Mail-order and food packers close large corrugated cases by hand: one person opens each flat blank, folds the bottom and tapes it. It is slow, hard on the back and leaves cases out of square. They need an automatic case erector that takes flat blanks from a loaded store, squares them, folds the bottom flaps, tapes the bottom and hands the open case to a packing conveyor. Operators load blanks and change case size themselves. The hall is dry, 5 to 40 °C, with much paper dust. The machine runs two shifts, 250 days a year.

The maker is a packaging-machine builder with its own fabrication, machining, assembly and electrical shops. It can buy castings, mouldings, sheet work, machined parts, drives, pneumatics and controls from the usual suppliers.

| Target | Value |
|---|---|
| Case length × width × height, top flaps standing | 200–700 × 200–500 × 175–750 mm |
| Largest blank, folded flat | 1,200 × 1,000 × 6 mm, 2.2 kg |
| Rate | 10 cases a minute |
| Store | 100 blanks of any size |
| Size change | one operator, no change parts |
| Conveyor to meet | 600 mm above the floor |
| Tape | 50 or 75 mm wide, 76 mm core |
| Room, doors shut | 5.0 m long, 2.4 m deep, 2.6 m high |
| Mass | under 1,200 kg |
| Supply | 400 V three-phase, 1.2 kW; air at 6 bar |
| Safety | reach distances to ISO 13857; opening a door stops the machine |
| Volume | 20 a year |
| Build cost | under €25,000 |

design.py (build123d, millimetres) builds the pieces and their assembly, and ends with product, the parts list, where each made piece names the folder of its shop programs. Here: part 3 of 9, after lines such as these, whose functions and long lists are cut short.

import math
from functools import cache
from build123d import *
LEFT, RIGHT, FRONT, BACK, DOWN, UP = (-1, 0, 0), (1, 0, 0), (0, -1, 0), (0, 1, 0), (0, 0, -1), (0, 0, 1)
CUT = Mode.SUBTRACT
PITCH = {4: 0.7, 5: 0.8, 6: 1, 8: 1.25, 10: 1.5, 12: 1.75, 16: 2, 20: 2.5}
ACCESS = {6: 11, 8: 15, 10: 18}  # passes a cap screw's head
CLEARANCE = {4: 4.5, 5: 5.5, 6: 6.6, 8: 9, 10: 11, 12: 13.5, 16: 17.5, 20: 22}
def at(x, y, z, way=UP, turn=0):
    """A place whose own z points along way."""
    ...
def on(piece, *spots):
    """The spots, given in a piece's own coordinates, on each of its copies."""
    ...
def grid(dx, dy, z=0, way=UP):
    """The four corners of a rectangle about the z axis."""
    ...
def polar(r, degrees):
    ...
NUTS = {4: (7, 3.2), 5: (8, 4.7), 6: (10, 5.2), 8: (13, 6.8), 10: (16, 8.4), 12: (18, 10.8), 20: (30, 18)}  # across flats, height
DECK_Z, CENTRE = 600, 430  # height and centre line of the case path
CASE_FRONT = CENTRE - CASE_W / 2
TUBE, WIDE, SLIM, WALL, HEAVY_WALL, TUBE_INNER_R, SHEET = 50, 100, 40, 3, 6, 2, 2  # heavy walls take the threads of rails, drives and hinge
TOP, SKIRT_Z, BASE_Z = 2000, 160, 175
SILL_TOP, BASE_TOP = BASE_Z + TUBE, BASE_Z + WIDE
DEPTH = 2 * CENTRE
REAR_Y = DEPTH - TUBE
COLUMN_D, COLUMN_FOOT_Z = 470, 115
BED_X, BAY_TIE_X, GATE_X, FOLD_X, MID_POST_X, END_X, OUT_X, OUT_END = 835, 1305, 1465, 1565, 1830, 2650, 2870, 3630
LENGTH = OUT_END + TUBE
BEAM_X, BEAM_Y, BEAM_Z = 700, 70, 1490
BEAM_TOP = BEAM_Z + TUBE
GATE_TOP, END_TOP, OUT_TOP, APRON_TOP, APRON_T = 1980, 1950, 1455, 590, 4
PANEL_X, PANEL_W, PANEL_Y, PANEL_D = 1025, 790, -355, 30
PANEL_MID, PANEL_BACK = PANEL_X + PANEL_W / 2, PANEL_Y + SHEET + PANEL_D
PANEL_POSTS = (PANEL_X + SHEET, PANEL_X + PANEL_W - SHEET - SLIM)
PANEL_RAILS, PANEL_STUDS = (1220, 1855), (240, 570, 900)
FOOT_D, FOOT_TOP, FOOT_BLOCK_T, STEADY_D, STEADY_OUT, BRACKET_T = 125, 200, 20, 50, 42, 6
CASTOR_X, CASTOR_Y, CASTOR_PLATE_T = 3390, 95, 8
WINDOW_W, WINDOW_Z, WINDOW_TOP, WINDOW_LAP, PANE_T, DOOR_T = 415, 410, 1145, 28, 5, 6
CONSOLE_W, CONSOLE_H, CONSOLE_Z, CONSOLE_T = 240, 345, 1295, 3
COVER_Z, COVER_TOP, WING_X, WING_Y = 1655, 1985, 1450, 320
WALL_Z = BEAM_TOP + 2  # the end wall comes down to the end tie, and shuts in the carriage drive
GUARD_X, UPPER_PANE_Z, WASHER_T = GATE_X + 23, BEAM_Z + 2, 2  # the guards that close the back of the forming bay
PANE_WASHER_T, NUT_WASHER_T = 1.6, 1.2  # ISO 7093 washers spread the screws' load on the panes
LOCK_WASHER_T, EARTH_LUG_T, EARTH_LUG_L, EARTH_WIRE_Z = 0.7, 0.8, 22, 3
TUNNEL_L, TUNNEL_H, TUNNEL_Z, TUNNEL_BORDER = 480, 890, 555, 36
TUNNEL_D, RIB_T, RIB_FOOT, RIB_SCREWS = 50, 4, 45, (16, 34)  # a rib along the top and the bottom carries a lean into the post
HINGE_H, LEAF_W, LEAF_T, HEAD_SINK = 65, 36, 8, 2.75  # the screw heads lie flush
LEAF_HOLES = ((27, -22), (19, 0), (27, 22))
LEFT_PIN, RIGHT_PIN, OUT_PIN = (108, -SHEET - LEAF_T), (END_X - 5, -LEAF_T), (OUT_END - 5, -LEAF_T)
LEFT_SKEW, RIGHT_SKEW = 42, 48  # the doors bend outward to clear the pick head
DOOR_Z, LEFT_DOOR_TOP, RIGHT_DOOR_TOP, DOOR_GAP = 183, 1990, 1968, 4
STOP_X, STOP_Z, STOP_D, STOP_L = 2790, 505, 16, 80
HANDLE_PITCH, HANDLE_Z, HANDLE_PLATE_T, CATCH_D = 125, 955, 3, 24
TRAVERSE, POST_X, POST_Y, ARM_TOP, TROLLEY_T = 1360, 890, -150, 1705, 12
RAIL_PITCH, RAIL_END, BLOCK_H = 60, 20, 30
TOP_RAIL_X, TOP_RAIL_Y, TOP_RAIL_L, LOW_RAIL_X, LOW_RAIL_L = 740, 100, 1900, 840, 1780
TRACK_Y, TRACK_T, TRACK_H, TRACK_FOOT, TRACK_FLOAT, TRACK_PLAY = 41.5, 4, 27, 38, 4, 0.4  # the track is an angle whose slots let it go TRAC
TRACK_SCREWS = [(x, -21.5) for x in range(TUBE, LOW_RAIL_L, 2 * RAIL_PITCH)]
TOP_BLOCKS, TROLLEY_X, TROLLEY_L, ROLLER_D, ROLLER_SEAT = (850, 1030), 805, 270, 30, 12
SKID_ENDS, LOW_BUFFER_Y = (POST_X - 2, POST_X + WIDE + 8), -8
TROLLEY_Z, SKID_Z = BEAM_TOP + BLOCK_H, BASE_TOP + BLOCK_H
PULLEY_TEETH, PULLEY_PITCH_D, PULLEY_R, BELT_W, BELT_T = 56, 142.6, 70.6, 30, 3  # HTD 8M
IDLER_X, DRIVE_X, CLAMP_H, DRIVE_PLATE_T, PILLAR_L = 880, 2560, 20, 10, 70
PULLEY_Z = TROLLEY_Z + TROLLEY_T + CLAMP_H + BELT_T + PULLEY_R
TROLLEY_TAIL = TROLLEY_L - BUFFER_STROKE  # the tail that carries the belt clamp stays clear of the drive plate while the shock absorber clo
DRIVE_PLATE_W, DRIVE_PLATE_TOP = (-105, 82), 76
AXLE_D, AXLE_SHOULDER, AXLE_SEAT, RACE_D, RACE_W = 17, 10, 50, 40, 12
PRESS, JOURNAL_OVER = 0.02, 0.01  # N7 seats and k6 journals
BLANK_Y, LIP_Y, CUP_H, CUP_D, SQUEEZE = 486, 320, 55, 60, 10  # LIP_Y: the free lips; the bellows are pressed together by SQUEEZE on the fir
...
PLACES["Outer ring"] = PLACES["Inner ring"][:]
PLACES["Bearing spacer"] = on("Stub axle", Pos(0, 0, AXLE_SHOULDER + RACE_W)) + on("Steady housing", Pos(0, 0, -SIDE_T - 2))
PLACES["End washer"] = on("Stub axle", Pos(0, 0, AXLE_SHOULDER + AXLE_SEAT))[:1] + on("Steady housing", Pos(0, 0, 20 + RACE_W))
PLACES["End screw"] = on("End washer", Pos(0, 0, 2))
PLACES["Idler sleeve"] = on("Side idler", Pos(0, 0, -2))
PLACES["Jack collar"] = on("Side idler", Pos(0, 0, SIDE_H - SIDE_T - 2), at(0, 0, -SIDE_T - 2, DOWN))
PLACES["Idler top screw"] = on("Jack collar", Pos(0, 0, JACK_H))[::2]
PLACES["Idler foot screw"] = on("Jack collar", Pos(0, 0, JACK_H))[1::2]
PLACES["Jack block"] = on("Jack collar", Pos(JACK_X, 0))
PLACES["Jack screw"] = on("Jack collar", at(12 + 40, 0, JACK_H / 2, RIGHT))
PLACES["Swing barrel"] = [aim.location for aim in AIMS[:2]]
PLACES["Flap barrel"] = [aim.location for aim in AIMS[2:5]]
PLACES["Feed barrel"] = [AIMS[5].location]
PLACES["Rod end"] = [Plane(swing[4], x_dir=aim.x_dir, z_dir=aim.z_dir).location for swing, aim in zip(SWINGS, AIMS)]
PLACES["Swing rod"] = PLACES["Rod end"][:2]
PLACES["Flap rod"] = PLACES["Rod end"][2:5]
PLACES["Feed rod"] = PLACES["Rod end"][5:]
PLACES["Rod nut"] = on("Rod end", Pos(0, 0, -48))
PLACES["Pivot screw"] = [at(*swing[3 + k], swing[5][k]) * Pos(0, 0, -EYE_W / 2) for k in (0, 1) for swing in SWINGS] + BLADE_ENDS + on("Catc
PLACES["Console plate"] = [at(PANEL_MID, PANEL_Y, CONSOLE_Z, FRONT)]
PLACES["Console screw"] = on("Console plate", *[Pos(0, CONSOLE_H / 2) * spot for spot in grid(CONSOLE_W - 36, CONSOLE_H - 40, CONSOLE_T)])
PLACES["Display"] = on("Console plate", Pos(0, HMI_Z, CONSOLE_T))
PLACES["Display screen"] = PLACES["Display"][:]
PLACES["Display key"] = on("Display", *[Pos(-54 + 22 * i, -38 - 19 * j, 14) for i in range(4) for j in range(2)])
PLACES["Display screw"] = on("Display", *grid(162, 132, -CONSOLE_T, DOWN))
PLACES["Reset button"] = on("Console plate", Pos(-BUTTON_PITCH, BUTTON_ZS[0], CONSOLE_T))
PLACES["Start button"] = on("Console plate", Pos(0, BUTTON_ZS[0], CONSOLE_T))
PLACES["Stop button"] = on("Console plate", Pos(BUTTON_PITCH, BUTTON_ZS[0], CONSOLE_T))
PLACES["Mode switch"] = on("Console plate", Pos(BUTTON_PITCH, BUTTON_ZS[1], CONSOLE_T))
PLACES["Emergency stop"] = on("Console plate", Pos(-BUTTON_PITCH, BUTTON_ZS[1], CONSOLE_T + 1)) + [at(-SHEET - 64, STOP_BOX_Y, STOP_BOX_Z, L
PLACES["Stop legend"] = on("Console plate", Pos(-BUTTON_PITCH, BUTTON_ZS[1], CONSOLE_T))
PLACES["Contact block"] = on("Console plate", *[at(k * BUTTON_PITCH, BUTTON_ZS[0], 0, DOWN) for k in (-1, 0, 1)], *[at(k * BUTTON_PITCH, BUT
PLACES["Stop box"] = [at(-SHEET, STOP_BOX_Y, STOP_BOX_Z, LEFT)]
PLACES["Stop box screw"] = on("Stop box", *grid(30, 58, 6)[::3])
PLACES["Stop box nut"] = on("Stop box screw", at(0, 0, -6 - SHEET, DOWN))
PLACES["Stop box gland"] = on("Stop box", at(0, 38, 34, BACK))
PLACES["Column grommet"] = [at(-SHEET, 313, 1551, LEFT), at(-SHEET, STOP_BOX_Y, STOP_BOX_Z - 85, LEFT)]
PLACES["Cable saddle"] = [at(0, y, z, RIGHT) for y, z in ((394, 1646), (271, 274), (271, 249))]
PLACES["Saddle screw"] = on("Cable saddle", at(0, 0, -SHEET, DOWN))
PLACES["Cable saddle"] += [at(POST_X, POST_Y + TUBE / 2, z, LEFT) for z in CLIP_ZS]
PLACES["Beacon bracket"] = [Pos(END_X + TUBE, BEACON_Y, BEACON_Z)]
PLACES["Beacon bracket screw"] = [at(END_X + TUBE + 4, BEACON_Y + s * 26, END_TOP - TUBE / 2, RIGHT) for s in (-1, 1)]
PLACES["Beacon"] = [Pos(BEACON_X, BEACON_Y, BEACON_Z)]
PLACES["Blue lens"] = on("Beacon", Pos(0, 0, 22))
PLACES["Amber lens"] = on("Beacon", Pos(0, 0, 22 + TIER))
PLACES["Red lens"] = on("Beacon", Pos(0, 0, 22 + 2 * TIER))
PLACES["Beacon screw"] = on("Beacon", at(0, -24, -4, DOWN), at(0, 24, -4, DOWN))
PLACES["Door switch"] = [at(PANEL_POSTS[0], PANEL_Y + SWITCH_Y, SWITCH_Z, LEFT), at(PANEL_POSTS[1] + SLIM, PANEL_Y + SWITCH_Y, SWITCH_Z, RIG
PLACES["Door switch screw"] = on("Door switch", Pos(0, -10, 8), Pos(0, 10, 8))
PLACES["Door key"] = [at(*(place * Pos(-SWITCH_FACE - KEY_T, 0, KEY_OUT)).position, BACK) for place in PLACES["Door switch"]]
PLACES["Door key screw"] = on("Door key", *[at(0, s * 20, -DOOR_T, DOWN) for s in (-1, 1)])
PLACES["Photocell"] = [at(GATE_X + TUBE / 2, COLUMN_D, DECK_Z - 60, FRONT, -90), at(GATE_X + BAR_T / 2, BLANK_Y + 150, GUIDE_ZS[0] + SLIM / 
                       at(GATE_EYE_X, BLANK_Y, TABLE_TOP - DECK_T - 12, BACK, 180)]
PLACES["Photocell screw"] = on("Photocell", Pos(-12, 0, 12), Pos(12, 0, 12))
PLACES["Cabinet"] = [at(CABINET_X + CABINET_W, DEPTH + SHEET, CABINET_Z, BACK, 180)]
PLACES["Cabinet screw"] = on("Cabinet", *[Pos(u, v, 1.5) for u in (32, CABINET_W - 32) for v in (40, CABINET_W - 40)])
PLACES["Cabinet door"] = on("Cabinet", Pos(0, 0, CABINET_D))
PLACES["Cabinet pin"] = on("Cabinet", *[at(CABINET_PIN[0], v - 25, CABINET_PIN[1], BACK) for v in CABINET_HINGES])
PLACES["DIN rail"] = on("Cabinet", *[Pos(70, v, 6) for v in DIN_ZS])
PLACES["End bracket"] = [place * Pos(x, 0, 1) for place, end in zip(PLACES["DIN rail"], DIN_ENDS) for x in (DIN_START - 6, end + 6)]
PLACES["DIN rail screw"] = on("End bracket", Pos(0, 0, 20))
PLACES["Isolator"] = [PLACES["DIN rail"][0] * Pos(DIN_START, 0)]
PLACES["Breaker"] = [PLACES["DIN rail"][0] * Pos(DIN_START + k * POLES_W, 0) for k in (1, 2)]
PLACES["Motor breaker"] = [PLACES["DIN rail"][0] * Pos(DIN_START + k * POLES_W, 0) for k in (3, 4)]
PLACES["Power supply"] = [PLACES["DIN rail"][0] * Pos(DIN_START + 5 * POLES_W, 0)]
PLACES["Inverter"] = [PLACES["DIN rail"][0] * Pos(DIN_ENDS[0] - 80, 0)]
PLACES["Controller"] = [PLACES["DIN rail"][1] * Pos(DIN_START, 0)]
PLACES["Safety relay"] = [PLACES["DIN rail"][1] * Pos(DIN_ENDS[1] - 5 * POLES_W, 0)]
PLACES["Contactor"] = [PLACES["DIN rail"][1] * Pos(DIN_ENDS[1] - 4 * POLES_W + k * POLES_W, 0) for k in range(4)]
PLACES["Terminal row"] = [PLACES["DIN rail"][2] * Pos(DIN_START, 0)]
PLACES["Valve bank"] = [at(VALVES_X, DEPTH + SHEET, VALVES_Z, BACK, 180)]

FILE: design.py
PLACES["Air unit"] = [at(VALVES_X, DEPTH + SHEET, AIR_UNIT_Z, BACK, 180)]
PLACES["Air screw"] = on("Valve bank", *grid(174, 76, 8)) + on("Air unit", Pos(-85, -32, 8), Pos(85, 32, 8))
PLACES["Panel nut"] = on("Console screw", at(0, 0, -CONSOLE_T - SHEET, DOWN)) + on("Air screw", at(0, 0, -8 - SHEET, DOWN))
PLACES["Earth screw"] = [at(END_X + TUBE / 2, REAR_Y - LOCK_WASHER_T - EARTH_LUG_T, EARTH_Z, FRONT)]
PLACES["Earth lug"] = on("Earth screw", Pos(0, 0, -EARTH_LUG_T))
PLACES["Earth washer"] = on("Earth lug", Pos(0, 0, -LOCK_WASHER_T))
PANEL_SLOTS = [*[(x, SLOT_Z) for x in SLOT_XS], (VALVES_X, PORT_Z)]  # three for the cables, one for the tubes
PLACES["Cable slot grommet"] = [at(x, DEPTH + SHEET, z, FRONT) for x, z in PANEL_SLOTS]

# Work
PLACES["Blank stack"] = [Pos(BLANK_X, BLANK_Y, TABLE_TOP)]
PLACES["Case"] = [Pos(x, CASE_FRONT, DECK_Z) for x in (CORNER_X, TAPE_X + 365)]

# Thread and length of what screws in
THREADED = {
    "Steady bracket screw": (6, 12), "Foot stem": (20, 145), "Steady stem": (12, 129), "Castor bolt": (8, 12), "Column screw": (6, 12),
    "Panel screw": (6, 12), "Window screw": (5, 16), "Top cover screw": (6, 12), "End wall screw": (6, 12), "Rear panel screw": (6, 12),
    "Rear pane screw": (6, 16), "Tunnel screw": (6, 12), "Tunnel pane screw": (5, 16), "Hinge screw": (5, 12), "Door screw": (5, 16),
    "Handle screw": (6, 16), "Door buffer": (6, 10), "Door stop": (10, 10), "Rail screw": (5, 16), "Block screw": (5, 18), "Drive plate screw": (6, 16),
    "Pillar screw": (8, 25), "Gearmotor bolt": (8, 25), "Drive set screw": (5, 5), "Drive bearing screw": (6, 16), "Belt clamp screw": (6, 40),
    "Buffer bracket screw": (8, 16), "Chain tray screw": (6, 12), "Junction gland": (12, 8), "Junction box screw": (5, 12), "Junction lid screw": (4, 16),
    "Guide plate screw": (6, 16), "Nose plate screw": (6, 25), "Sleeve screw": (5, 16), "Pick cylinder screw": (6, 30), "Pick rod screw": (10, 25),
    "Bar lever": (8, 20), "Hose rail screw": (6, 30), "Pick ejector screw": (4, 30), "Pick valve screw": (4, 30),
    "Pusher shaft screw": (10, 25), "Rodless screw": (6, 12), "Pusher block screw": (8, 25), "Fork screw": (6, 16),
    "Opener hub screw": (8, 16), "Opener plate screw": (6, 25), "Opener ejector screw": (4, 30), "Pillow ring screw": (5, 5), "Pillow screw": (8, 16),
    "Backing screw": (6, 100), "Side motor bolt": (6, 12), "Steady housing screw": (6, 12), "Cross shaft screw": (10, 25), "Side bushing screw": (5, 10),
    "Width nut screw": (5, 16), "Width bearing screw": (6, 12), "Width set screw": (6, 12), "Counter screw": (5, 16), "Deck screw": (6, 16),
    "Mast guide screw": (8, 130), "Mast nut screw": (5, 16), "Mast bearing screw": (6, 16), "Magazine bolt": (6, 12), "Lift bearing screw": (6, 16),
    "Lift set screw": (6, 12), "Crank set screw": (6, 12), "Crank handle": (8, 8), "Lift nut screw": (5, 16), "Feed bearing screw": (6, 12),
    "Feed set screw": (6, 12), "Table nose screw": (6, 12), "Follower shaft screw": (8, 25), "Follower bushing screw": (5, 16),
    "Gate plate screw": (6, 16), "Gate shaft screw": (8, 25), "Gate post screw": (8, 25), "Gate knob": (8, 30), "Gate bushing screw": (5, 10),
    "Gate nut screw": (5, 16), "Gate bearing screw": (6, 16), "Guide handle": (6, 10), "Retainer screw": (6, 16), "Filler screw": (6, 16),
    "Top bar lever": (8, 20), "Finger screw": (6, 12), "Axle screw": (10, 25), "End screw": (8, 16), "Pivot screw": (8, PIVOT_THREAD),
    "Console screw": (5, 12), "Display screw": (4, 16), "Stop box screw": (4, 16), "Stop box gland": (16, 8), "Saddle screw": (5, 12),
    "Beacon bracket screw": (6, 12), "Beacon screw": (5, 10), "Door switch screw": (4, 16), "Door key screw": (4, 16), "Photocell screw": (4, 16),
    "Cabinet screw": (6, 12), "DIN rail screw": (5, 25), "Air screw": (5, 16), "Earth screw": (6, 12), "Gate pad": (5, 10), "Gate track screw": (6, 16),
    "Side guard screw": (6, 12), "Upper pane screw": (6, 16), "Leaf screw": (6, 12), "Folder lever": (8, 20), "Long beam screw": (8, 12),
    "Glide screw": (6, 40), "Track screw": (6, 16), "Sensor bracket screw": (6, 12), "Spindle screw": (10, 25), "Idler top screw": (10, 30),
    "Idler foot screw": (8, 50), "Jack screw": (6, 40), "Loose crank screw": (5, 5), "Follower arm screw": (6, 8), "Spring reel screw": (5, 10),
    "Chain guide screw": (6, 40), "Wing screw": (6, 30), "Frame bolt": (10, 25), "Rib screw": (6, 16),
    "Stop cylinder screw": (6, 40), "Gearbox screw": (6, 12), "Follower handle screw": (6, 16), "Catch stop": (6, 12),
    "Thumb screw": (5, THUMB_L), "Gear hub screw": (6, 12), "Shutter screw": (5, 16), "Shutter lock": (6, 16), "Hood screw": (6, 12), "Hood foot screw": (5, 12),
    "Wing stop screw": (5, 5), "Top bar clamp": (10, 25), "Pivot lever": (10, 25), "Stop slide lever": (8, 20), "Finger lever": (8, 20), "Flag pad": (5, 10),
    "Opener backing screw": (6, 12), "Plough screw": (6, 12), "Finger pivot screw": (6, 12), "Mast bracket screw": (6, 12),
}

# A standard part is one piece in the parts list, whatever its uses; its copies are numbered through them
COMMON = {
    "Ball bushing": ("Side bushing", "Follower bushing", "Gate bushing"),
    "Blade rib": ("Long arm", "Long lever"),
    "Blade shaft": ("Long shaft", "Kicker shaft"),
    "Button screw M4x16": ("Door key screw", "Photocell screw", "Stop box screw", "Door switch screw", "Junction lid screw", "Display screw"),
    "Button screw M5x12": ("Hinge screw", "Junction box screw", "Console screw", "Hood foot screw", "Saddle screw"),
    "Button screw M5x16": ("Window screw", "Tunnel pane screw", "Door screw", "Width nut screw", "Lift nut screw", "Gate nut screw", "Mast nut screw"),
    "Button screw M5x25": ("DIN rail screw",),
    "Button screw M6x12": ("Steady bracket screw", "Column screw", "Panel screw", "Top cover screw", "End wall screw", "Rear panel screw", "Side guard screw",
        "Tunnel screw", "Chain tray screw", "Table nose screw", "Hood screw", "Leaf screw", "Finger screw", "Beacon bracket screw", "Gear hub screw",
        "Opener backing screw", "Plough screw", "Finger pivot screw", "Mast bracket screw"),
    "Button screw M6x16": ("Upper pane screw", "Rear pane screw", "Deck screw", "Filler screw", "Rib screw", "Track screw", "Retainer screw",
        "Follower handle screw", "Handle screw"),
    "Button screw M6x30": ("Wing screw", "Hose rail screw", "Pick cylinder screw"),
    "Button screw M10x25": ("Spindle screw", "Cross shaft screw", "Axle screw", "Pick rod screw", "Frame bolt"),
    "Cap screw M4x30": ("Pick ejector screw", "Pick valve screw", "Opener ejector screw"),
    "Cap screw M5x10": ("Side bushing screw", "Spring reel screw", "Gate bushing screw", "Beacon screw"),
    "Cap screw M5x16": ("Rail screw", "Sleeve screw", "Counter screw", "Air screw", "Shutter screw", "Follower bushing screw"),
    "Cap screw M6x12": ("Sensor bracket screw", "Rodless screw", "Steady housing screw", "Width bearing screw", "Magazine bolt", "Feed bearing screw",
        "Cabinet screw", "Catch stop", "Gearbox screw"),
    "Cap screw M6x16": ("Drive plate screw", "Guide plate screw", "Mast bearing screw", "Lift bearing screw", "Gate plate screw", "Gate track screw",
        "Gate bearing screw", "Shutter lock", "Fork screw", "Drive bearing screw"),
    "Cap screw M6x25": ("Nose plate screw", "Opener plate screw"),
    "Cap screw M6x40": ("Belt clamp screw", "Glide screw", "Stop cylinder screw", "Chain guide screw"),
    "Cap screw M8x12": ("Castor bolt", "Long beam screw"),
    "Cap screw M8x16": ("Buffer bracket screw", "Opener hub screw", "Pillow screw", "End screw"),
    "Cap screw M8x25": ("Pillar screw", "Pusher block screw", "Follower shaft screw", "Gate shaft screw", "Gearmotor bolt", "Gate post screw"),
    "Cap screw M10x25": ("Pusher shaft screw",),
    "Clamping lever": ("Folder lever", "Top bar lever", "Bar lever", "Stop slide lever", "Finger lever"),
    "Clinch stud": ("Panel stud", "Top plate stud", "Opener stud"),
    "Ejector": ("Pick ejector", "Opener ejector"),
    "Flange bearing": ("Width bearing", "Mast bearing", "Lift bearing", "Gate bearing"),
    "Flat lever": ("Pivot lever", "Top bar clamp"),
    "Glide pad": ("Gate pad", "Flag pad"),
    "Hex screw M6x12": ("Side motor bolt", "Earth screw"),
    "Large washer": ("Guide washer", "End washer"),
    "Large washer M6": ("Pane washer", "Track washer", "Gear hub washer"),
    "Lead nut": ("Lift nut", "Gate nut", "Mast nut"),
    "Nut M5": ("Pane nut", "Panel nut"),
    "Nut M6": ("Panel stud nut", "Top plate nut"),
    "Screw collar": ("Lift collar",),
    "Set screw M5x5": ("Drive set screw", "Pillow ring screw", "Loose crank screw", "Wing stop screw"),
    "Set screw M6x12": ("Width set screw", "Lift set screw", "Crank set screw", "Feed set screw"),
    "Shaft collar": ("Width collar", "Gate collar"),
    "Sprocket": ("Lift sprocket", "Width sprocket"),
    "Thin nut M10x1.25": ("Piston back nut", "Rod nut", "Piston nut"),
    "Thin nut M12": ("Lock nut", "Pick cup nut"),
}
PIECE_OF = {}  # for each use: its piece, and how many copies come before it
for piece, uses in COMMON.items():
    PLACES[piece] = []
    for use in uses:
        PIECE_OF[use] = piece, len(PLACES[piece])
        PLACES[piece] += PLACES[use]
    if uses[0] in THREADED:
        THREADED[piece] = THREADED[uses[0]]


# ---- Features: each adds to, or cuts from, the part that is being built


def outline(points, plane=Plane.XY):
    """A sketch through corners (u, v) or (u, v, radius)."""
    with BuildSketch() as sketch:
        with BuildLine():
            Polyline(*[p[:2] for p in points], close=True)
        make_face()
        for u, v, r in [p for p in points if len(p) == 3]:
            fillet(sketch.vertices().sort_by_distance((u, v, 0))[0], r)
    return plane * sketch.sketch.face()


def plate(points, thickness, plane=Plane.XY, mode=Mode.ADD):
    """An outline, extruded along its plane's normal."""
    extrude(outline(points, plane), thickness, dir=plane.z_dir, mode=mode)


def block(x0, x1, y0, y1, z0, z1, r=0, along="z", mode=Mode.ADD):
    """A block between limits, with radius r on the edges along one axis."""
    (u0, u1, v0, v1, w0, w1), plane = {"z": ((x0, x1, y0, y1, z0, z1), Plane.XY), "x": ((y0, y1, z0, z1, x0, x1), Plane.YZ), "y": ((z0, z1, x0, x1, y0, y1), Plane.ZX)}[along]
    with BuildSketch(plane.offset(w0)) as sketch:
        with Locations(((u0 + u1) / 2, (v0 + v1) / 2)):
            RectangleRounded(u1 - u0, v1 - v0, r) if r else Rectangle(u1 - u0, v1 - v0)
    extrude(sketch.sketch, w1 - w0, dir=plane.z_dir, mode=mode)


def box_tube(lx, ly, lz, along, wall=WALL):
    """Cold-formed hollow section (EN 10219), with one corner at the origin."""
    x, y, z = (wall * (axis != along) for axis in "xyz")
    block(0, lx, 0, ly, 0, lz, wall + TUBE_INNER_R, along)
    block(x, lx - x, y, ly - y, z, lz - z, TUBE_INNER_R, along, CUT)


def boss(d, length, *places, mode=Mode.ADD):
    """Cylinders that rise from places along their z."""
    with Locations(*(places or [Pos()])):
        Cylinder(d / 2, length, align=(Align.CENTER, Align.CENTER, Align.MIN), mode=mode)


def bore(d, length, *places):
    boss(d, length, *places, mode=CUT)


def slot(width, length, depth, *places):
    """Slots along each place's x, with length between the centres of their ends."""
    with BuildSketch(*[Plane(place) for place in places]) as sketch:
        SlotCenterToCenter(length, width)
    extrude(sketch.sketch, depth, mode=CUT)


def hexagon(flats, height, place=Pos(), mode=Mode.ADD):
    with BuildSketch(Plane(place)) as sketch:
        RegularPolygon(flats / 2, 6, major_radius=False)
    extrude(sketch.sketch, height, mode=mode)


def turned(points, place=Pos(), mode=Mode.ADD):
    """A profile of (radius, z), revolved about the place's z."""
    revolve(place * outline(points, Plane.XZ), Axis(place), mode=mode)


def folded(points, thickness, width, plane=Plane.XY, radius=None):
    """Sheet folded along a centre line of corners, and width long along the plane's normal."""
    radius, line = radius or thickness, [Vector(*p) for p in points]
    ways = [(b - a).normalized() for a, b in zip(line, line[1:])]
    sides = []
    for side in (1, -1):
        normals = [Vector(-w.Y, w.X) * side for w in ways]
        corners = [line[0] + normals[0] * (thickness / 2), *(p + (m + n) * (thickness / 2 / (1 + m.dot(n))) for p, m, n in zip(line[1:], normals, normals[1:])), line[-1] + normals[-1] * (thickness / 2)]
        radii = [(), *((radius + thickness * (a.cross(b).Z * side < 0),) for a, b in zip(ways, ways[1:])), ()]
        sides += [(p.X, p.Y, *r) for p, r in zip(corners, radii)][::side]
    plate(sides, width, plane)


def pointed(plane, half, start, end, tip):
    """Tapers the flange that lies in plane, along its x: from half each side at start to tip at end."""
    beyond = end + math.copysign(2, end - start)
    for s in (-1, 1):
        plate([(start, s * half), (end, s * tip), (beyond, s * tip), (beyond, s * (half + 2)), (start, s * (half + 2))], 10, plane.offset(-5), CUT)


def arc_slot(width, radius, first, last, depth, z=0):
    """A slot about the origin, between two angles."""
    with BuildSketch(Plane.XY.offset(z)) as sketch:
        SlotArc(Edge.make_circle(radius, start_angle=first, end_angle=last), width)
    extrude(sketch.sketch, depth, mode=CUT)


def loop(centres, radius, thickness, width):
    """An endless belt or chain round wheels of one radius."""
    with BuildSketch() as sketch:
        for r, mode in ((radius + thickness, Mode.ADD), (radius, CUT)):
            if len(centres) == 2:
                middle = (Vector(*centres[0]) + Vector(*centres[1])) / 2
                SlotCenterPoint(middle, centres[1], 2 * r, mode=mode)
            else:
                add(Face(outline(centres).outer_wire().offset_2d(r)), mode=mode)
    extrude(sketch.sketch, width, dir=UP)


def seats(shape, piece, screw):
    """Where the screws of that name pass a piece, in its own coordinates."""
    box, found = shape.bounding_box(), {}
    for spot in [place.inverse() * seat for place in PLACES[piece] for seat in PLACES[screw]]:
        head, tip = ((spot * Pos(0, 0, -depth)).position for depth in (0.1, THREADED[screw][1] - 0.1))
        if all(min(a, b) < high and max(a, b) > low for a, b, low, high in zip(head, tip, box.min, box.max)):
            found[tuple(round(v, 1) + 0 for v in (*head, *tip))] = spot
    return list(found.values())


def clearance_holes(part, piece, *screws):
    for screw in screws:
        d, length = THREADED[screw]
        bore(CLEARANCE[d], length, *[seat * Pos(0, 0, -length) for seat in seats(part.part, piece, screw)])


def access_holes(part, piece, screw, depth):
    """The head goes in through one wall of a tube and bears on the other."""
    bore(ACCESS[THREADED[screw][0]], depth / 2, *[seat * Pos(0, 0, depth / 2) for seat in seats(part.part, piece, screw)])


def tapped_holes(part, piece, *screws, through=False):
    """Tapped two pitches past the screw's tip and drilled two more, or tapped through if the drill comes out."""
    for screw in screws:
        d, length = THREADED[screw]
        depth = length + 4 * PITCH[d]
        floors = [seat * Pos(0, 0, -depth) for seat in seats(part.part, piece, screw)]
        if through:
            bore(d, depth + d, *[floor * Pos(0, 0, -d) for floor in floors])
            continue
        blind = [part.part.is_inside((floor * Pos(0, 0, 0.01)).position) for floor in floors]
        bore(d, depth - 2 * PITCH[d], *[floor * Pos(0, 0, 2 * PITCH[d]) for floor in floors])
        for size, shut in ((d, False), (round(d - PITCH[d] + 0.001, 1), True)):
            if shut in blind:
                bore(size, 2 * PITCH[d], *[floor for floor, b in zip(floors, blind) if b == shut])


# ---- Standard fasteners


@cache
def cap_screw(d, length):
    """ISO 4762"""
    r = {4: 3.5, 5: 4.25, 6: 5, 8: 6.5, 10: 8}[d]
    with BuildPart() as part:
        turned([(0, -length), (d / 2 - 0.5, -length), (d / 2, 0.5 - length), (d / 2, 0), (r, 0), (r, 0.9 * d), (r - 0.1 * d, d), (0, d)])
        hexagon({4: 3, 5: 4, 6: 5, 8: 6, 10: 8}[d], d, Pos(0, 0, 0.45 * d), CUT)
    return part.part


@cache
def button_screw(d, length):
    """ISO 7380"""
    r, h = {4: 3.8, 5: 4.75, 6: 5.25, 8: 7, 10: 8.75}[d], 0.55 * d
    with BuildPart() as part:
        turned([(0, -length), (d / 2 - 0.5, -length), (d / 2, 0.5 - length), (d / 2, 0), (r, 0), (r, 0.15 * h), (0.9 * r, 0.42 * h), (0.68 * r, 0.77 * h), (0.42 * r, h), (0, h)])
        hexagon({4: 2.5, 5: 3, 6: 4, 8: 5, 10: 6}[d], h, Pos(0, 0, 0.4 * h), CUT)
    return part.part


@cache
def hex_bolt(d, length):
    """ISO 4017"""
    with BuildPart() as part:
        turned([(0, -length), (d / 2 - 0.5, -length), (d / 2, 0.5 - length), (d / 2, 0), (0, 0)])
        hexagon(NUTS[d][0], {6: 4, 8: 5.3, 10: 6.4}[d])
    return part.part


@cache
def set_screw(d, length):
    """ISO 4026"""
    with BuildPart() as part:
        turned([(0, -length), (d / 2 - 0.6, -length), (d / 2, 0.6 - length), (d / 2, 0), (0, 0)])
        hexagon(d / 2, d / 2, Pos(0, 0, -d / 2), CUT)
    return part.part


@cache
def nut(d, thin=False):
    """ISO 4032, or ISO 4035 if thin"""
    with BuildPart() as part:
        hexagon(NUTS[d][0], d / 2 if thin else NUTS[d][1])
        bore(d, d)
    return part.part


@cache
def clinch_stud():
    """Self-clinching, M6 x 16"""
    with BuildPart() as part:
        boss(6, 16)
    return part.part


# ---- Frame


@cache
def make_front_rail():
    with BuildPart() as part:
        box_tube(LENGTH - BED_X, TUBE, WIDE, "x", HEAVY_WALL)
        bore(22, HEAVY_WALL, at(3528 - BED_X, 0, 70, BACK))  # cable entry
        clearance_holes(part, "Front rail", "Foot stem")
        tapped_holes(part, "Front rail", "Track screw", "Frame bolt")
    return part.part


@cache
def make_rear_rail():
    with BuildPart() as part:
        box_tube(LENGTH - FOLD_X, TUBE, WIDE, "x")
        clearance_holes(part, "Rear rail", "Foot stem")
        tapped_holes(part, "Rear rail", "Rear panel screw")
    return part.part


@cache
def make_bay_rail():
    with BuildPart() as part:
        box_tube(BED_X - WIDE, TUBE, TUBE, "x")
    return part.part


@cache
def make_column_foot():
    with BuildPart() as part:
        box_tube(WIDE, COLUMN_D, SLIM, "y")
        clearance_holes(part, "Column foot", "Foot stem")
    return part.part


@cache
def make_column_front_post():
    with BuildPart() as part:
        box_tube(WIDE, TUBE, TOP - SHEET - COLUMN_FOOT_Z - SLIM, "z", HEAVY_WALL)
        tapped_holes(part, "Column front post", "Column screw", "Hinge screw")
    return part.part


@cache
def make_column_rear_post():
    with BuildPart() as part:
        box_tube(WIDE, TUBE, TOP - SHEET - COLUMN_FOOT_Z - SLIM, "z", HEAVY_WALL)
        tapped_holes(part, "Column rear post", "Column screw", "Gate plate screw", "Leaf screw")
    return part.part


@cache
def make_column_lid():
    with BuildPart() as part:
        block(0, WIDE, 0, COLUMN_D, 0, SHEET, 5)
    return part.part


@cache
def make_foot_end_plate():
    with BuildPart() as part:
        block(-WIDE / 2, WIDE / 2, -SLIM / 2, SLIM / 2, 0, BRACKET_T, 5)
        tapped_holes(part, "Foot end plate", "Steady bracket screw")
    return part.part


@cache
def make_sill():
    with BuildPart() as part:
        box_tube(FOLD_X - TUBE, TUBE, TUBE, "x")
        access_holes(part, "Sill", "Magazine bolt", TUBE)
        clearance_holes(part, "Sill", "Magazine bolt")
    return part.part


@cache
def make_bay_tie():
    with BuildPart() as part:
        box_tube(TUBE, COLUMN_D - TUBE, TUBE, "y")
        clearance_holes(part, "Bay tie", "Foot stem")
    return part.part


@cache
def make_cross_member():
    with BuildPart() as part:
        box_tube(TUBE, REAR_Y - TUBE, TUBE, "y")
    return part.part


@cache
def make_gate_post():
    with BuildPart() as part:
        box_tube(TUBE, TUBE, GATE_TOP - SILL_TOP, "z", HEAVY_WALL)
        access_holes(part, "Gate post", "Gate post screw", TUBE)
        bore(10, HEAVY_WALL, *[at(TUBE / 2, 0, TOP_BAR_Z - SILL_TOP + TOP_BAR_STEP * k, BACK) for k in range(-9, 4) if k])  # heights of the top bar
        clearance_holes(part, "Gate post", "Gate post screw")
        tapped_holes(part, "Gate post", "Gate plate screw", "Top bar clamp", "Side guard screw", "Photocell screw", "Shutter screw")
    return part.part


@cache
def make_header():
    with BuildPart() as part:
        box_tube(GATE_X + TUBE - WIDE, TUBE, TUBE, "x")
        tapped_holes(part, "Header", "Leaf screw")
    return part.part


@cache
def make_top_tie():
    with BuildPart() as part:
        box_tube(GATE_X - TUBE, TUBE, TUBE, "x")
        tapped_holes(part, "Top tie", "Top cover screw", "Gate track screw", "Hood screw")
    return part.part


@cache
def make_end_post():
    with BuildPart() as part:
        box_tube(TUBE, TUBE, END_TOP - BASE_TOP, "z", HEAVY_WALL)
        tapped_holes(part, "End post", "End wall screw", "Hinge screw", "Frame bolt")
    return part.part


@cache
def make_rear_end_post():
    with BuildPart() as part:
        box_tube(TUBE, TUBE, END_TOP - BASE_TOP, "z", HEAVY_WALL)
        tapped_holes(part, "Rear end post", "End wall screw", "Cabinet screw", "Earth screw", "Upper pane screw")
    return part.part


@cache
def make_rear_post():
    with BuildPart() as part:
        box_tube(TUBE, TUBE, BEAM_Z - BASE_TOP, "z")
        tapped_holes(part, "Rear post", "Side guard screw")
    return part.part


@cache
def make_cabinet_post():
    with BuildPart() as part:
        box_tube(WIDE, TUBE, BEAM_Z - BASE_TOP, "z", HEAVY_WALL)
        tapped_holes(part, "Cabinet post", "Cabinet screw")
    return part.part


@cache
def make_rear_top_rail():
    with BuildPart() as part:
        box_tube(END_X - GATE_X, TUBE, TUBE, "x")
        tapped_holes(part, "Rear top rail", "Upper pane screw")
    return part.part


@cache
def make_end_tie():
    with BuildPart() as part:
        box_tube(TUBE, REAR_Y - TUBE, TUBE, "y")
        access_holes(part, "End tie", "Pusher shaft screw", TUBE)
        clearance_holes(part, "End tie", "Pusher shaft screw", "Mast guide screw")
    return part.part


@cache
def make_end_top_tie():
    with BuildPart() as part:
        box_tube(TUBE, REAR_Y - TUBE, TUBE, "y")
        tapped_holes(part, "End top tie", "Beacon bracket screw")
    return part.part


@cache
def make_rear_tie():
    with BuildPart() as part:
        box_tube(TUBE, REAR_Y - COLUMN_D - TUBE, TUBE, "y")
        access_holes(part, "Rear tie", "Pusher shaft screw", TUBE)
        clearance_holes(part, "Rear tie", "Pusher shaft screw")
    return part.part


@cache
def make_top_beam():
    with BuildPart() as part:
        box_tube(END_X - BEAM_X, WIDE, TUBE, "x", HEAVY_WALL)
        tapped_holes(part, "Top beam", "Rail screw", "Drive plate screw", "Buffer bracket screw", "Sensor bracket screw", "Chain tray screw")
    return part.part


@cache
def make_beam_tie():
    with BuildPart() as part:
        box_tube(TUBE, COLUMN_D - TUBE - BEAM_Y - WIDE, TUBE, "y")
        access_holes(part, "Beam tie", "Pusher shaft screw", TUBE)
        clearance_holes(part, "Beam tie", "Pusher shaft screw")
    return part.part


@cache
def make_outfeed_entry_post():
    with BuildPart() as part:
        box_tube(WIDE, TUBE, OUT_TOP - BASE_TOP, "z", HEAVY_WALL)
        bore(JOURNAL_D + 2, TUBE, at(WIDTH_SCREW_XS[0] - OUT_X + WIDE, 0, WIDTH_Z - BASE_TOP, BACK))
        tapped_holes(part, "Outfeed entry post", "Door buffer", "Door stop", "Width bearing screw", "Counter screw", "Door switch screw")
    return part.part


@cache
def make_post_infill():
    with BuildPart() as part:
        block(0, OUT_X - WIDE - END_X - TUBE, 0, WALL, 0, OUT_TOP - BASE_TOP)
    return part.part


@cache
def make_rear_entry_post():
    with BuildPart() as part:
        box_tube(WIDE, TUBE, OUT_TOP - BASE_TOP, "z")
        bore(SCREW_D + 2, TUBE, at(WIDTH_SCREW_XS[0] - OUT_X + WIDE, 0, WIDTH_Z - BASE_TOP, BACK))
        tapped_holes(part, "Rear entry post", "Rear pane screw", "Width bearing screw")
    return part.part


@cache
def make_outfeed_exit_post():
    with BuildPart() as part:
        box_tube(TUBE, TUBE, OUT_TOP - BASE_TOP, "z", HEAVY_WALL)
        tapped_holes(part, "Outfeed exit post", "Tunnel screw", "Rib screw", "Hinge screw")
    return part.part


@cache
def make_rear_exit_post():
    with BuildPart() as part:
        box_tube(TUBE, TUBE, OUT_TOP - BASE_TOP, "z")
        tapped_holes(part, "Rear exit post", "Rear pane screw", "Tunnel screw", "Rib screw")
    return part.part


def apron(side):
    """A side of the outfeed housing, with its top edge folded inward."""
    folded([(side * APRON_T / 2, 0), (side * APRON_T / 2, APRON_TOP - BASE_TOP - APRON_T / 2), (side * SLIM, APRON_TOP - BASE_TOP - APRON_T / 2)], APRON_T, OUT_END - OUT_X, Plane.YZ)


@cache
def make_front_apron():
    with BuildPart() as part:
        apron(1)
        bore(JOURNAL_D + 2, APRON_T, at(WIDTH_SCREW_XS[1] - OUT_X, 0, WIDTH_Z - BASE_TOP, BACK))
        clearance_holes(part, "Front apron", "Cross shaft screw")
        tapped_holes(part, "Front apron", "Width bearing screw")
    return part.part


@cache
def make_rear_apron():
    with BuildPart() as part:
        apron(-1)
        bore(SCREW_D + 2, APRON_T, at(WIDTH_SCREW_XS[1] - OUT_X, 0, WIDTH_Z - BASE_TOP, FRONT))
        bore(ROD_D + 0.3, APRON_T, *[at(x - OUT_X, 0, WIDTH_Z - BASE_TOP, FRONT) for x in CROSS_SHAFT_XS])
        tapped_holes(part, "Rear apron", "Width bearing screw")
    return part.part


@cache
def make_panel_strut():
    with BuildPart() as part:
        box_tube(SLIM, -PANEL_BACK, SLIM, "y")
    return part.part


def panel_stud_holes():
    """The centre panel's studs pass a post's front wall, and a socket reaches their nuts through the back."""
    bore(CLEARANCE[6], WALL, *[at(SLIM / 2, 0, z - SKIRT_Z - 5, BACK) for z in PANEL_STUDS])
    bore(17, WALL, *[at(SLIM / 2, PANEL_D, z - SKIRT_Z - 5, FRONT) for z in PANEL_STUDS])


@cache
def make_panel_post():
    with BuildPart() as part:
        box_tube(SLIM, PANEL_D, TOP - SKIRT_Z - 10, "z")
        panel_stud_holes()
        tapped_holes(part, "Panel post", "Panel screw", "Door buffer", "Door switch screw")
    return part.part


@cache
def make_right_panel_post():
    with BuildPart() as part:
        box_tube(SLIM, PANEL_D, TOP - SKIRT_Z - 10, "z")
        panel_stud_holes()
        tapped_holes(part, "Right panel post", "Panel screw", "Door buffer", "Door switch screw")
    return part.part


@cache
def make_panel_rail():
    with BuildPart() as part:
        box_tube(PANEL_POSTS[1] - PANEL_POSTS[0] - SLIM, PANEL_D, SLIM, "x")
        tapped_holes(part, "Panel rail", "Panel screw")
    return part.part


@cache
def make_upper_strut():
    with BuildPart() as part:
        box_tube(SLIM, COLUMN_D - PANEL_BACK, SLIM, "y")
        tapped_holes(part, "Upper strut", "Wing screw")
    return part.part


@cache
def make_foot_block():
    with BuildPart() as part:
        block(-TUBE / 2, TUBE / 2, -SLIM / 2, SLIM / 2, 0, FOOT_BLOCK_T)
        tapped_holes(part, "Foot block", "Foot stem")
    return part.part


@cache
def make_castor_plate():
    with BuildPart() as part:
        block(-55, 55, -45, CASTOR_Y - 10, 0, CASTOR_PLATE_T, 6)
        tapped_holes(part, "Castor plate", "Castor bolt")
    return part.part


@cache
def make_steady_bracket():
    with BuildPart() as part:
        folded([(-BRACKET_T / 2, SLIM + 8), (-BRACKET_T / 2, BRACKET_T / 2), (-STEADY_OUT - 14, BRACKET_T / 2)], BRACKET_T, 84, Plane.YZ.offset(-42), 8)
        clearance_holes(part, "Steady bracket", "Steady bracket screw")
        tapped_holes(part, "Steady bracket", "Steady stem")
    return part.part


@cache
def make_foot_stem():
    with BuildPart() as part:
        boss(20, FOOT_TOP - 55, Pos(0, 0, 55 - FOOT_TOP))
        hexagon(24, 10, Pos(0, 0, 45 - FOOT_TOP))
    return part.part


@cache
def make_foot_pad():
    with BuildPart() as part:
        turned([(0, 0), (FOOT_D / 2, 0), (FOOT_D / 2, 16, 5), (30, 23), (24, 45, 4), (0, 45)])
    return part.part


@cache
def make_steady_stem():
    with BuildPart() as part:
        boss(12, COLUMN_FOOT_Z + 14, Pos(0, 0, -COLUMN_FOOT_Z - 14))
    return part.part


@cache
def make_steady_pad():
    with BuildPart() as part:
        turned([(0, 0), (STEADY_D / 2, 0), (STEADY_D / 2, 7, 2), (11, 16), (0, 16)])
    return part.part


@cache
def make_castor_fork():
    with BuildPart() as part:
        block(-50, 50, -40, 40, 0, 4, 8)
        for y in (-22, 19):
            plate([(-36, 4), (36, 4), (13, 82, 8), (-13, 82, 8)], 3, Plane.XZ.offset(-y - 3))
        boss(12, 52, at(0, -26, 66, BACK))
        clearance_holes(part, "Castor fork", "Castor bolt")
    return part.part


@cache
def make_castor_wheel():
    with BuildPart() as part:
        turned([(6, -18), (14, -18), (14, -14), (32, -14), (32, -17), (40, -17, 3), (40, 17, 3), (32, 17), (32, 14), (14, 14), (14, 18), (6, 18)])
    return part.part


# ---- Guards and doors


@cache
def make_column_cover():
    with BuildPart() as part:
        folded([(WIDE, -SHEET / 2), (-SHEET / 2, -SHEET / 2), (-SHEET / 2, COLUMN_D + SHEET / 2), (TUBE - 5, COLUMN_D + SHEET / 2)], SHEET, TOP - SKIRT_Z)
        bore(20, SHEET, at(0, 313, 1551 - SKIRT_Z, LEFT), at(0, STOP_BOX_Y, STOP_BOX_Z - 85 - SKIRT_Z, LEFT))
        clearance_holes(part, "Column cover", "Column screw", "Hinge screw", "Stop box screw", "Saddle screw")
    return part.part


@cache
def make_centre_panel():
    with BuildPart() as part:
        block(-PANEL_W / 2, PANEL_W / 2, 0, TOP - SKIRT_Z, 0, SHEET, 3)
        block(-WINDOW_W / 2, WINDOW_W / 2, WINDOW_Z - SKIRT_Z, WINDOW_TOP - SKIRT_Z, 0, SHEET, 22, mode=CUT)
        block(-CONSOLE_W / 2 + 30, CONSOLE_W / 2 - 30, CONSOLE_Z - SKIRT_Z + 30, CONSOLE_Z - SKIRT_Z + CONSOLE_H - 30, 0, SHEET, 5, mode=CUT)
        bore(6, SHEET, *[Pos(x + SLIM / 2 - PANEL_MID, z - SKIRT_Z) for x in PANEL_POSTS for z in PANEL_STUDS])
        clearance_holes(part, "Centre panel", "Panel screw", "Window screw", "Console screw")
    return part.part


@cache
def make_window():
    with BuildPart() as part:
        block(-WINDOW_W / 2 - WINDOW_LAP, WINDOW_W / 2 + WINDOW_LAP, -WINDOW_LAP, WINDOW_TOP - WINDOW_Z + WINDOW_LAP, 0, PANE_T, 10)
        clearance_holes(part, "Window", "Window screw")
    return part.part


@cache
def make_top_cover():
    with BuildPart() as part:
        length, height = WING_X - WIDE - 2, COVER_TOP - COVER_Z
        folded([(-25, height - SHEET / 2), (-SHEET / 2, height - SHEET / 2), (-SHEET / 2, 0)], SHEET, length - 8, Plane.YZ)  # face and top lip
        folded([(length - 20, -SHEET / 2), (length - SHEET / 2, -SHEET / 2), (length - SHEET / 2, WING_Y - COLUMN_D)], SHEET, height - 8)  # side wing
        clearance_holes(part, "Top cover", "Top cover screw", "Wing screw")
    return part.part


@cache
def make_wing_spacer():
    with BuildPart() as part:
        turned([(3.2, 0), (7, 0), (7, GATE_X + 5 - WING_X), (3.2, GATE_X + 5 - WING_X)])
    return part.part

@cache
def make_end_wall():
    with BuildPart() as part:
        block(6, DEPTH, 0, END_TOP - WALL_Z, 0, SHEET, 3)
        block(RODLESS_Y - SLIM / 2 - 2, RODLESS_Y + SLIM / 2 + 2, 0, SLIM, 0, SHEET, mode=CUT)  # it stands over the rodless beam
        clearance_holes(part, "End wall", "End wall screw")
    return part.part


@cache
def make_rear_panel():
    with BuildPart() as part:
        block(0, OUT_X - WIDE + 20 - FOLD_X, 0, BEAM_TOP - BASE_TOP + 40, 0, SHEET, 3)
        for x, z in [(x - FOLD_X, z - BASE_TOP + 40) for x, z in PANEL_SLOTS]:  # ways in for tubes and cables
            block(x - SLOT_L / 2, x + SLOT_L / 2, z - SLOT_W / 2, z + SLOT_W / 2, 0, SHEET, SLOT_R, mode=CUT)
        clearance_holes(part, "Rear panel", "Rear panel screw", "Upper pane screw", "Side guard screw", "Cabinet screw", "Air screw")
    return part.part

@cache
def make_side_guard():
    with BuildPart() as part:
        mid, back = SHEET / 2, DEPTH + 1.5 * SHEET - COLUMN_D - TUBE
        folded([(25, mid), (mid, mid), (mid, back), (FOLD_X + 45 - GUARD_X, back)], SHEET, BEAM_Z - SILL_TOP - 4)
        block(-1, 26, -1, 52, 0, 345, mode=CUT)  # for the table's right-hand lift screw
        clearance_holes(part, "Side guard", "Side guard screw")
        bore(11.5, 2 * SHEET, *[PLACES["Side guard"][0].inverse() * seat * Pos(0, 0, back - 2 * SHEET) for seat in PLACES["Side guard screw"][:2]])  # the first two screws go in through the back
    return part.part


@cache
def make_upper_rear_pane():
    with BuildPart() as part:
        mid, front, low = DOOR_T / 2, COLUMN_D + TUBE + 2 - DEPTH - SHEET, BEAM_TOP + 2 - UPPER_PANE_Z
        folded([(mid, front), (mid, mid), (END_X + TUBE - GUARD_X, mid)], DOOR_T, END_TOP - UPPER_PANE_Z, radius=2 * DOOR_T)
        block(-1, 30, front, DOOR_T, 0, low, mode=CUT)  # it stands over the rear tie
        block(-1, 30, front, front + SLIM, 0, low + SLIM, mode=CUT)  # and the rodless beam
        clearance_holes(part, "Upper rear pane", "Upper pane screw")
    return part.part


@cache
def make_rear_pane():
    with BuildPart() as part:
        block(0, OUT_END - OUT_X + 70, 0, OUT_TOP - APRON_TOP - 4, 0, PANE_T, 10)
        clearance_holes(part, "Rear pane", "Rear pane screw")
    return part.part


@cache
def make_pane_washer():
    with BuildPart() as part:
        turned([(3.2, 0), (9, 0), (9, PANE_WASHER_T), (3.2, PANE_WASHER_T)])
    return part.part


@cache
def make_tunnel_frame():
    with BuildPart() as part:
        folded([(SHEET / 2, TUNNEL_D), (SHEET / 2, SHEET / 2), (TUNNEL_L - SHEET / 2, SHEET / 2), (TUNNEL_L - SHEET / 2, TUNNEL_D)], SHEET, TUNNEL_H)
        block(TUNNEL_BORDER, TUNNEL_L - TUNNEL_BORDER, 0, SHEET, TUNNEL_BORDER, TUNNEL_H - TUNNEL_BORDER, 4, "y", CUT)
        clearance_holes(part, "Tunnel frame", "Tunnel screw", "Rib screw", "Tunnel pane screw")
    return part.part


@cache
def make_tunnel_rib():
    with BuildPart() as part:
        half = TUNNEL_D / 2 - SHEET
        folded([(RIB_T / 2, RIB_FOOT), (RIB_T / 2, RIB_T / 2), (TUNNEL_L - 3 * SHEET - 1, RIB_T / 2)], RIB_T, 2 * half, Plane.XZ.offset(-half))
        for y in (-half, half - 6):  # the foot clears the frame's bend and the pane
            block(0, 3 * RIB_T, y, y + 6, 0, RIB_FOOT, mode=CUT)
        clearance_holes(part, "Tunnel rib", "Rib screw")
    return part.part


@cache
def make_tunnel_pane():
    with BuildPart() as part:
        block(6 - TUNNEL_L / 2, TUNNEL_L / 2 - 6, 8 - TUNNEL_H / 2, TUNNEL_H / 2 - 8, 0, PANE_T, 10)
        clearance_holes(part, "Tunnel pane", "Tunnel pane screw")
    return part.part


@cache
def make_nut_washer():
    with BuildPart() as part:
        turned([(2.65, 0), (7.5, 0), (7.5, NUT_WASHER_T), (2.65, NUT_WASHER_T)])
    return part.part


def bay_door(pin, skew, edge_x, top, hand):
    """A clear door, bent hot along one line; the hinge pin is at the origin."""
    way, normal = Vector(*polar(1, -skew)), Vector(*polar(1, 90 - skew))
    start, front = way * 3 + normal * (LEAF_T + DOOR_T / 2), PANEL_Y + DOOR_T / 2 - pin[1]
    corner = start + way * ((front - start.Y) / way.Y)
    folded([(hand * start.X, start.Y), (hand * corner.X, front), (edge_x - pin[0], front)], DOOR_T, top - DOOR_Z, radius=2 * DOOR_T)


@cache
def make_left_door():
    with BuildPart() as part:
        bay_door(LEFT_PIN, LEFT_SKEW, PANEL_X - DOOR_GAP, LEFT_DOOR_TOP, 1)
        clearance_holes(part, "Left door", "Door screw", "Handle screw", "Door key screw")
    return part.part


@cache
def make_right_door():
    with BuildPart() as part:
        bay_door(RIGHT_PIN, RIGHT_SKEW, PANEL_X + PANEL_W + DOOR_GAP, RIGHT_DOOR_TOP, -1)
        clearance_holes(part, "Right door", "Door screw", "Handle screw", "Door key screw")
    return part.part


@cache
def make_outfeed_door():
    with BuildPart() as part:
        block(0, OUT_PIN[0] - 3 - OUT_X - DOOR_GAP, 0, OUT_TOP - APRON_TOP - DOOR_GAP, 0, DOOR_T, 5)
        clearance_holes(part, "Outfeed door", "Door screw", "Handle screw", "Door key screw")
    return part.part


@cache
def make_hinge_leaf():
    with BuildPart() as part:
        block(-LEAF_W, 0, 0, LEAF_T, -HINGE_H / 2, HINGE_H / 2, 3, "y")
        bore(2 * LEAF_T + 0.6, HINGE_H, Pos(0, 0, -HINGE_H / 2))
        boss(2 * LEAF_T - 1, HINGE_H / 2 - 15.2, Pos(0, 0, 15.2), Pos(0, 0, -HINGE_H / 2))
        for z0, z1 in ((15.2, HINGE_H / 2), (-HINGE_H / 2, -15.2)):
            block(-10, 0, 0, LEAF_T - 1, z0, z1)
        boss(6, HINGE_H, Pos(0, 0, -HINGE_H / 2))  # pin
        bore(10, HEAD_SINK, *[at(-u, 0, v, BACK) for u, v in LEAF_HOLES])
        clearance_holes(part, "Hinge leaf", "Hinge screw")
    return part.part


@cache
def make_hinge_flap():
    with BuildPart() as part:
        block(LEAF_T, LEAF_W, 0, LEAF_T, -HINGE_H / 2, HINGE_H / 2, 3, "y")
        boss(2 * LEAF_T - 1, 30, Pos(0, 0, -15))
        block(0, LEAF_T + 1, 0, LEAF_T - 1, -15, 15)
        bore(6.1, 30, Pos(0, 0, -15))
        bore(10, HEAD_SINK, *[at(u, 0, v, BACK) for u, v in LEAF_HOLES])
        clearance_holes(part, "Hinge flap", "Door screw")
    return part.part


@cache
def make_hinge_backer():
    with BuildPart() as part:
        block(LEAF_T, LEAF_W + 1, -HINGE_H / 2, HINGE_H / 2, 0, 5, 3)
        tapped_holes(part, "Hinge backer", "Door screw")
    return part.part


@cache
def make_handle_plate():
    with BuildPart() as part:
        block(-45, 45, -85, 85, 0, HANDLE_PLATE_T, 3)
        clearance_holes(part, "Handle plate", "Handle screw")
    return part.part


@cache
def make_door_handle():
    with BuildPart() as part:
        half = HANDLE_PITCH / 2
        plate([(-half - 10, 0), (-half - 8, 46, 22), (half + 8, 46, 22), (half + 10, 0), (half - 10, 0), (half - 8, 32, 9), (8 - half, 32, 9), (10 - half, 0)], 20, Plane.YZ.offset(-10))
        fillet([edge for face in part.faces().filter_by(Axis.X) for edge in face.edges() if edge.center().Z > 1], 4)
        tapped_holes(part, "Door handle", "Follower handle screw")
    return part.part


@cache
def make_door_buffer():
    with BuildPart() as part:
        turned([(0, -10), (3, -10), (3, 0), (CATCH_D / 2, 0), (CATCH_D / 2, 25, 3), (0, 25)])
    return part.part


@cache
def make_door_stop():
    with BuildPart() as part:
        turned([(0, -10), (5, -10), (5, 0), (STOP_D / 2, 0), (STOP_D / 2, STOP_L), (0, STOP_L)])
    return part.part


# ---- Carriage


def rail_profile(play):
    """Section of a size 20 profile rail, in y and z."""
    side = [(10 + play, -play), (10 + play, 6 + play), (7 + play, 9 + play), (7 + play, 11.5 - play), (10 + play, 14 - play), (10 + play, 17.5 + play)]
    return side + [(-y, z) for y, z in reversed(side)]


def timing_pulley():
    """Flanged toothed rim about z."""
    half = BELT_W / 2 + 1
    boss(2 * PULLEY_R, 2 * half, Pos(0, 0, -half))
    bore(5.2, 2 * half, *[Rot(0, 0, 360 * k / PULLEY_TEETH) * Pos(PULLEY_R - 0.9, 0, -half) for k in range(PULLEY_TEETH)])
    boss(2 * PULLEY_R + 10, 2, Pos(0, 0, half), Pos(0, 0, -half - 2))
    boss(60, AXLE_SEAT, Pos(0, 0, -AXLE_SEAT / 2))


def race_seats(top, d=RACE_D, width=RACE_W, span=AXLE_SEAT):
    """Seats for two bearings, downward from top."""
    bore(d - PRESS, width + 30, Pos(0, 0, top - width), Pos(0, 0, top - span - 30))
    bore(d - 6, span, Pos(0, 0, top - span))


@cache
def make_top_rail():
    with BuildPart() as part:
        plate(rail_profile(0), TOP_RAIL_L, Plane.YZ)
        bore(9.5, 9, *[Pos(x, 0, 9) for x in range(RAIL_END, TOP_RAIL_L, RAIL_PITCH)])
        clearance_holes(part, "Top rail", "Rail screw")
    return part.part


@cache
def make_lower_rail():
    """It guides only across the machine, and is screwed tight with the carriage standing at each screw."""
    with BuildPart() as part:
        folded([(TRACK_T / 2 - TRACK_FOOT, TRACK_T / 2), (0, TRACK_T / 2), (0, TRACK_H)], TRACK_T, LOW_RAIL_L, Plane.YZ)
        slot(CLEARANCE[6], 2 * TRACK_FLOAT, TRACK_T, *[at(x, y, 0, UP, 90) for x, y in TRACK_SCREWS])
    return part.part


@cache
def make_top_block():
    with BuildPart() as part:
        block(-25, 25, -22, 22, 4.6, BLOCK_H)
        block(-39, 39, -21, 21, 4.6, BLOCK_H - 1, 2, "x")  # end seals
        plate(rail_profile(0.05), 80, Plane.YZ.offset(-40), CUT)
        tapped_holes(part, "Top block", "Block screw")
    return part.part


@cache
def make_trolley_plate():
    with BuildPart() as part:
        plate([(0, 0, 6), (TROLLEY_L, 0, 6), (TROLLEY_L, 92, 6), (TROLLEY_TAIL, 92, 6), (TROLLEY_TAIL, 180, 6), (155, 180, 6), (130, 85, 10), (0, 85, 6)], TROLLEY_T)
        clearance_holes(part, "Trolley plate", "Block screw")
        tapped_holes(part, "Trolley plate", "Belt clamp screw")
    return part.part


@cache
def make_skid_plate():
    with BuildPart() as part:
        left, right = (x - POST_X for x in SKID_ENDS)
        plate([(-8, -8, 6), (right, -8, 6), (right, 230, 6), (left, 230, 6), (left, 90), (-8, 58)], TROLLEY_T)
        bore(ROLLER_SEAT, TROLLEY_T, *[Pos(place.position.X - POST_X, place.position.Y - POST_Y) for place in PLACES["Roller stud"]])
    return part.part


@cache
def make_roller_stud():
    with BuildPart() as part:
        turned([(0, -15.2), (11.5, -15.2), (11.5, -14.6), (7.5, -14.6), (7.5, -0.6), (11.5, -0.6), (11.5, 0), (6, 0), (6, 25), (0, 25)])
        hexagon(6, 5, Pos(0, 0, -15.2), CUT)
    return part.part


@cache
def make_track_roller():
    with BuildPart() as part:
        turned([(7.55, -14.55), (ROLLER_D / 2, -14.55, 1), (ROLLER_D / 2, -0.65, 1), (7.55, -0.65)])
    return part.part


@cache
def make_carriage_post():
    with BuildPart() as part:
        box_tube(WIDE, TUBE, ARM_TOP - SHEET - SKID_Z - TROLLEY_T, "z", HEAVY_WALL)
        tapped_holes(part, "Carriage post", "Junction box screw", "Guide plate screw", "Stop slide lever")
    return part.part


@cache
def make_post_lid():
    with BuildPart() as part:
        block(0, WIDE, 0, TUBE, 0, SHEET, HEAVY_WALL + TUBE_INNER_R)
    return part.part


@cache
def make_carriage_arm():
    with BuildPart() as part:
        box_tube(WIDE, TOP_RAIL_Y + TUBE / 2 - POST_Y - TUBE, TUBE, "y")
    return part.part


@cache
def make_carriage_neck():
    with BuildPart() as part:
        box_tube(WIDE, TUBE, ARM_TOP - SHEET - TUBE - TROLLEY_Z - TROLLEY_T, "z")
    return part.part


@cache
def make_idler_bracket():
    with BuildPart() as part:
        foot, over = BEAM_Z + 5 - PULLEY_Z, TROLLEY_Z + 22 - PULLEY_Z  # the trolley passes below over
        plate([(-125, foot, 5), (20, foot, 5), (20, foot + 65, 5), (-80, foot + 65, 6), (-80, over, 6), (85, over, 6), (85, 60, 10), (45, 90, 10), (-25, 90, 10), (-105, 15, 10), (-165, 15, 6), (-165, -110, 6), (-125, -110, 6)], DRIVE_PLATE_T)
        slot(CLEARANCE[10], 20, DRIVE_PLATE_T, Pos())  # belt tension
        block(-15, 19, 16, 44, 0, DRIVE_PLATE_T, 3, mode=CUT)  # window on the pulley
        block(-127, -95, -30, 4, 0, DRIVE_PLATE_T, 3, mode=CUT)
        bore(CLEARANCE[10], DRIVE_PLATE_T, Pos(-8, 74), Pos(-74, 12), Pos(-74, -12), Pos(-149, -2))
        clearance_holes(part, "Idler bracket", "Drive plate screw")
    return part.part


@cache
def make_drive_plate():
    with BuildPart() as part:
        block(*DRIVE_PLATE_W, BEAM_Z + 5 - PULLEY_Z, DRIVE_PLATE_TOP, 0, DRIVE_PLATE_T, 8)
        bore(30, DRIVE_PLATE_T)
        clearance_holes(part, "Drive plate", "Drive plate screw", "Pillar screw")
        tapped_holes(part, "Drive plate", "Drive bearing screw")
    return part.part


@cache
def make_drive_pillar():
    with BuildPart() as part:
        turned([(0, 0), (9.5, 0), (10, 0.5), (10, PILLAR_L - 0.5), (9.5, PILLAR_L), (0, PILLAR_L)])
        tapped_holes(part, "Drive pillar", "Pillar screw")
    return part.part


@cache
def make_motor_plate():
    with BuildPart() as part:
        block(*DRIVE_PLATE_W, -DRIVE_PLATE_TOP, 112, 0, DRIVE_PLATE_T, 8)
        bore(40, DRIVE_PLATE_T)
        clearance_holes(part, "Motor plate", "Pillar screw", "Gearmotor bolt")
    return part.part
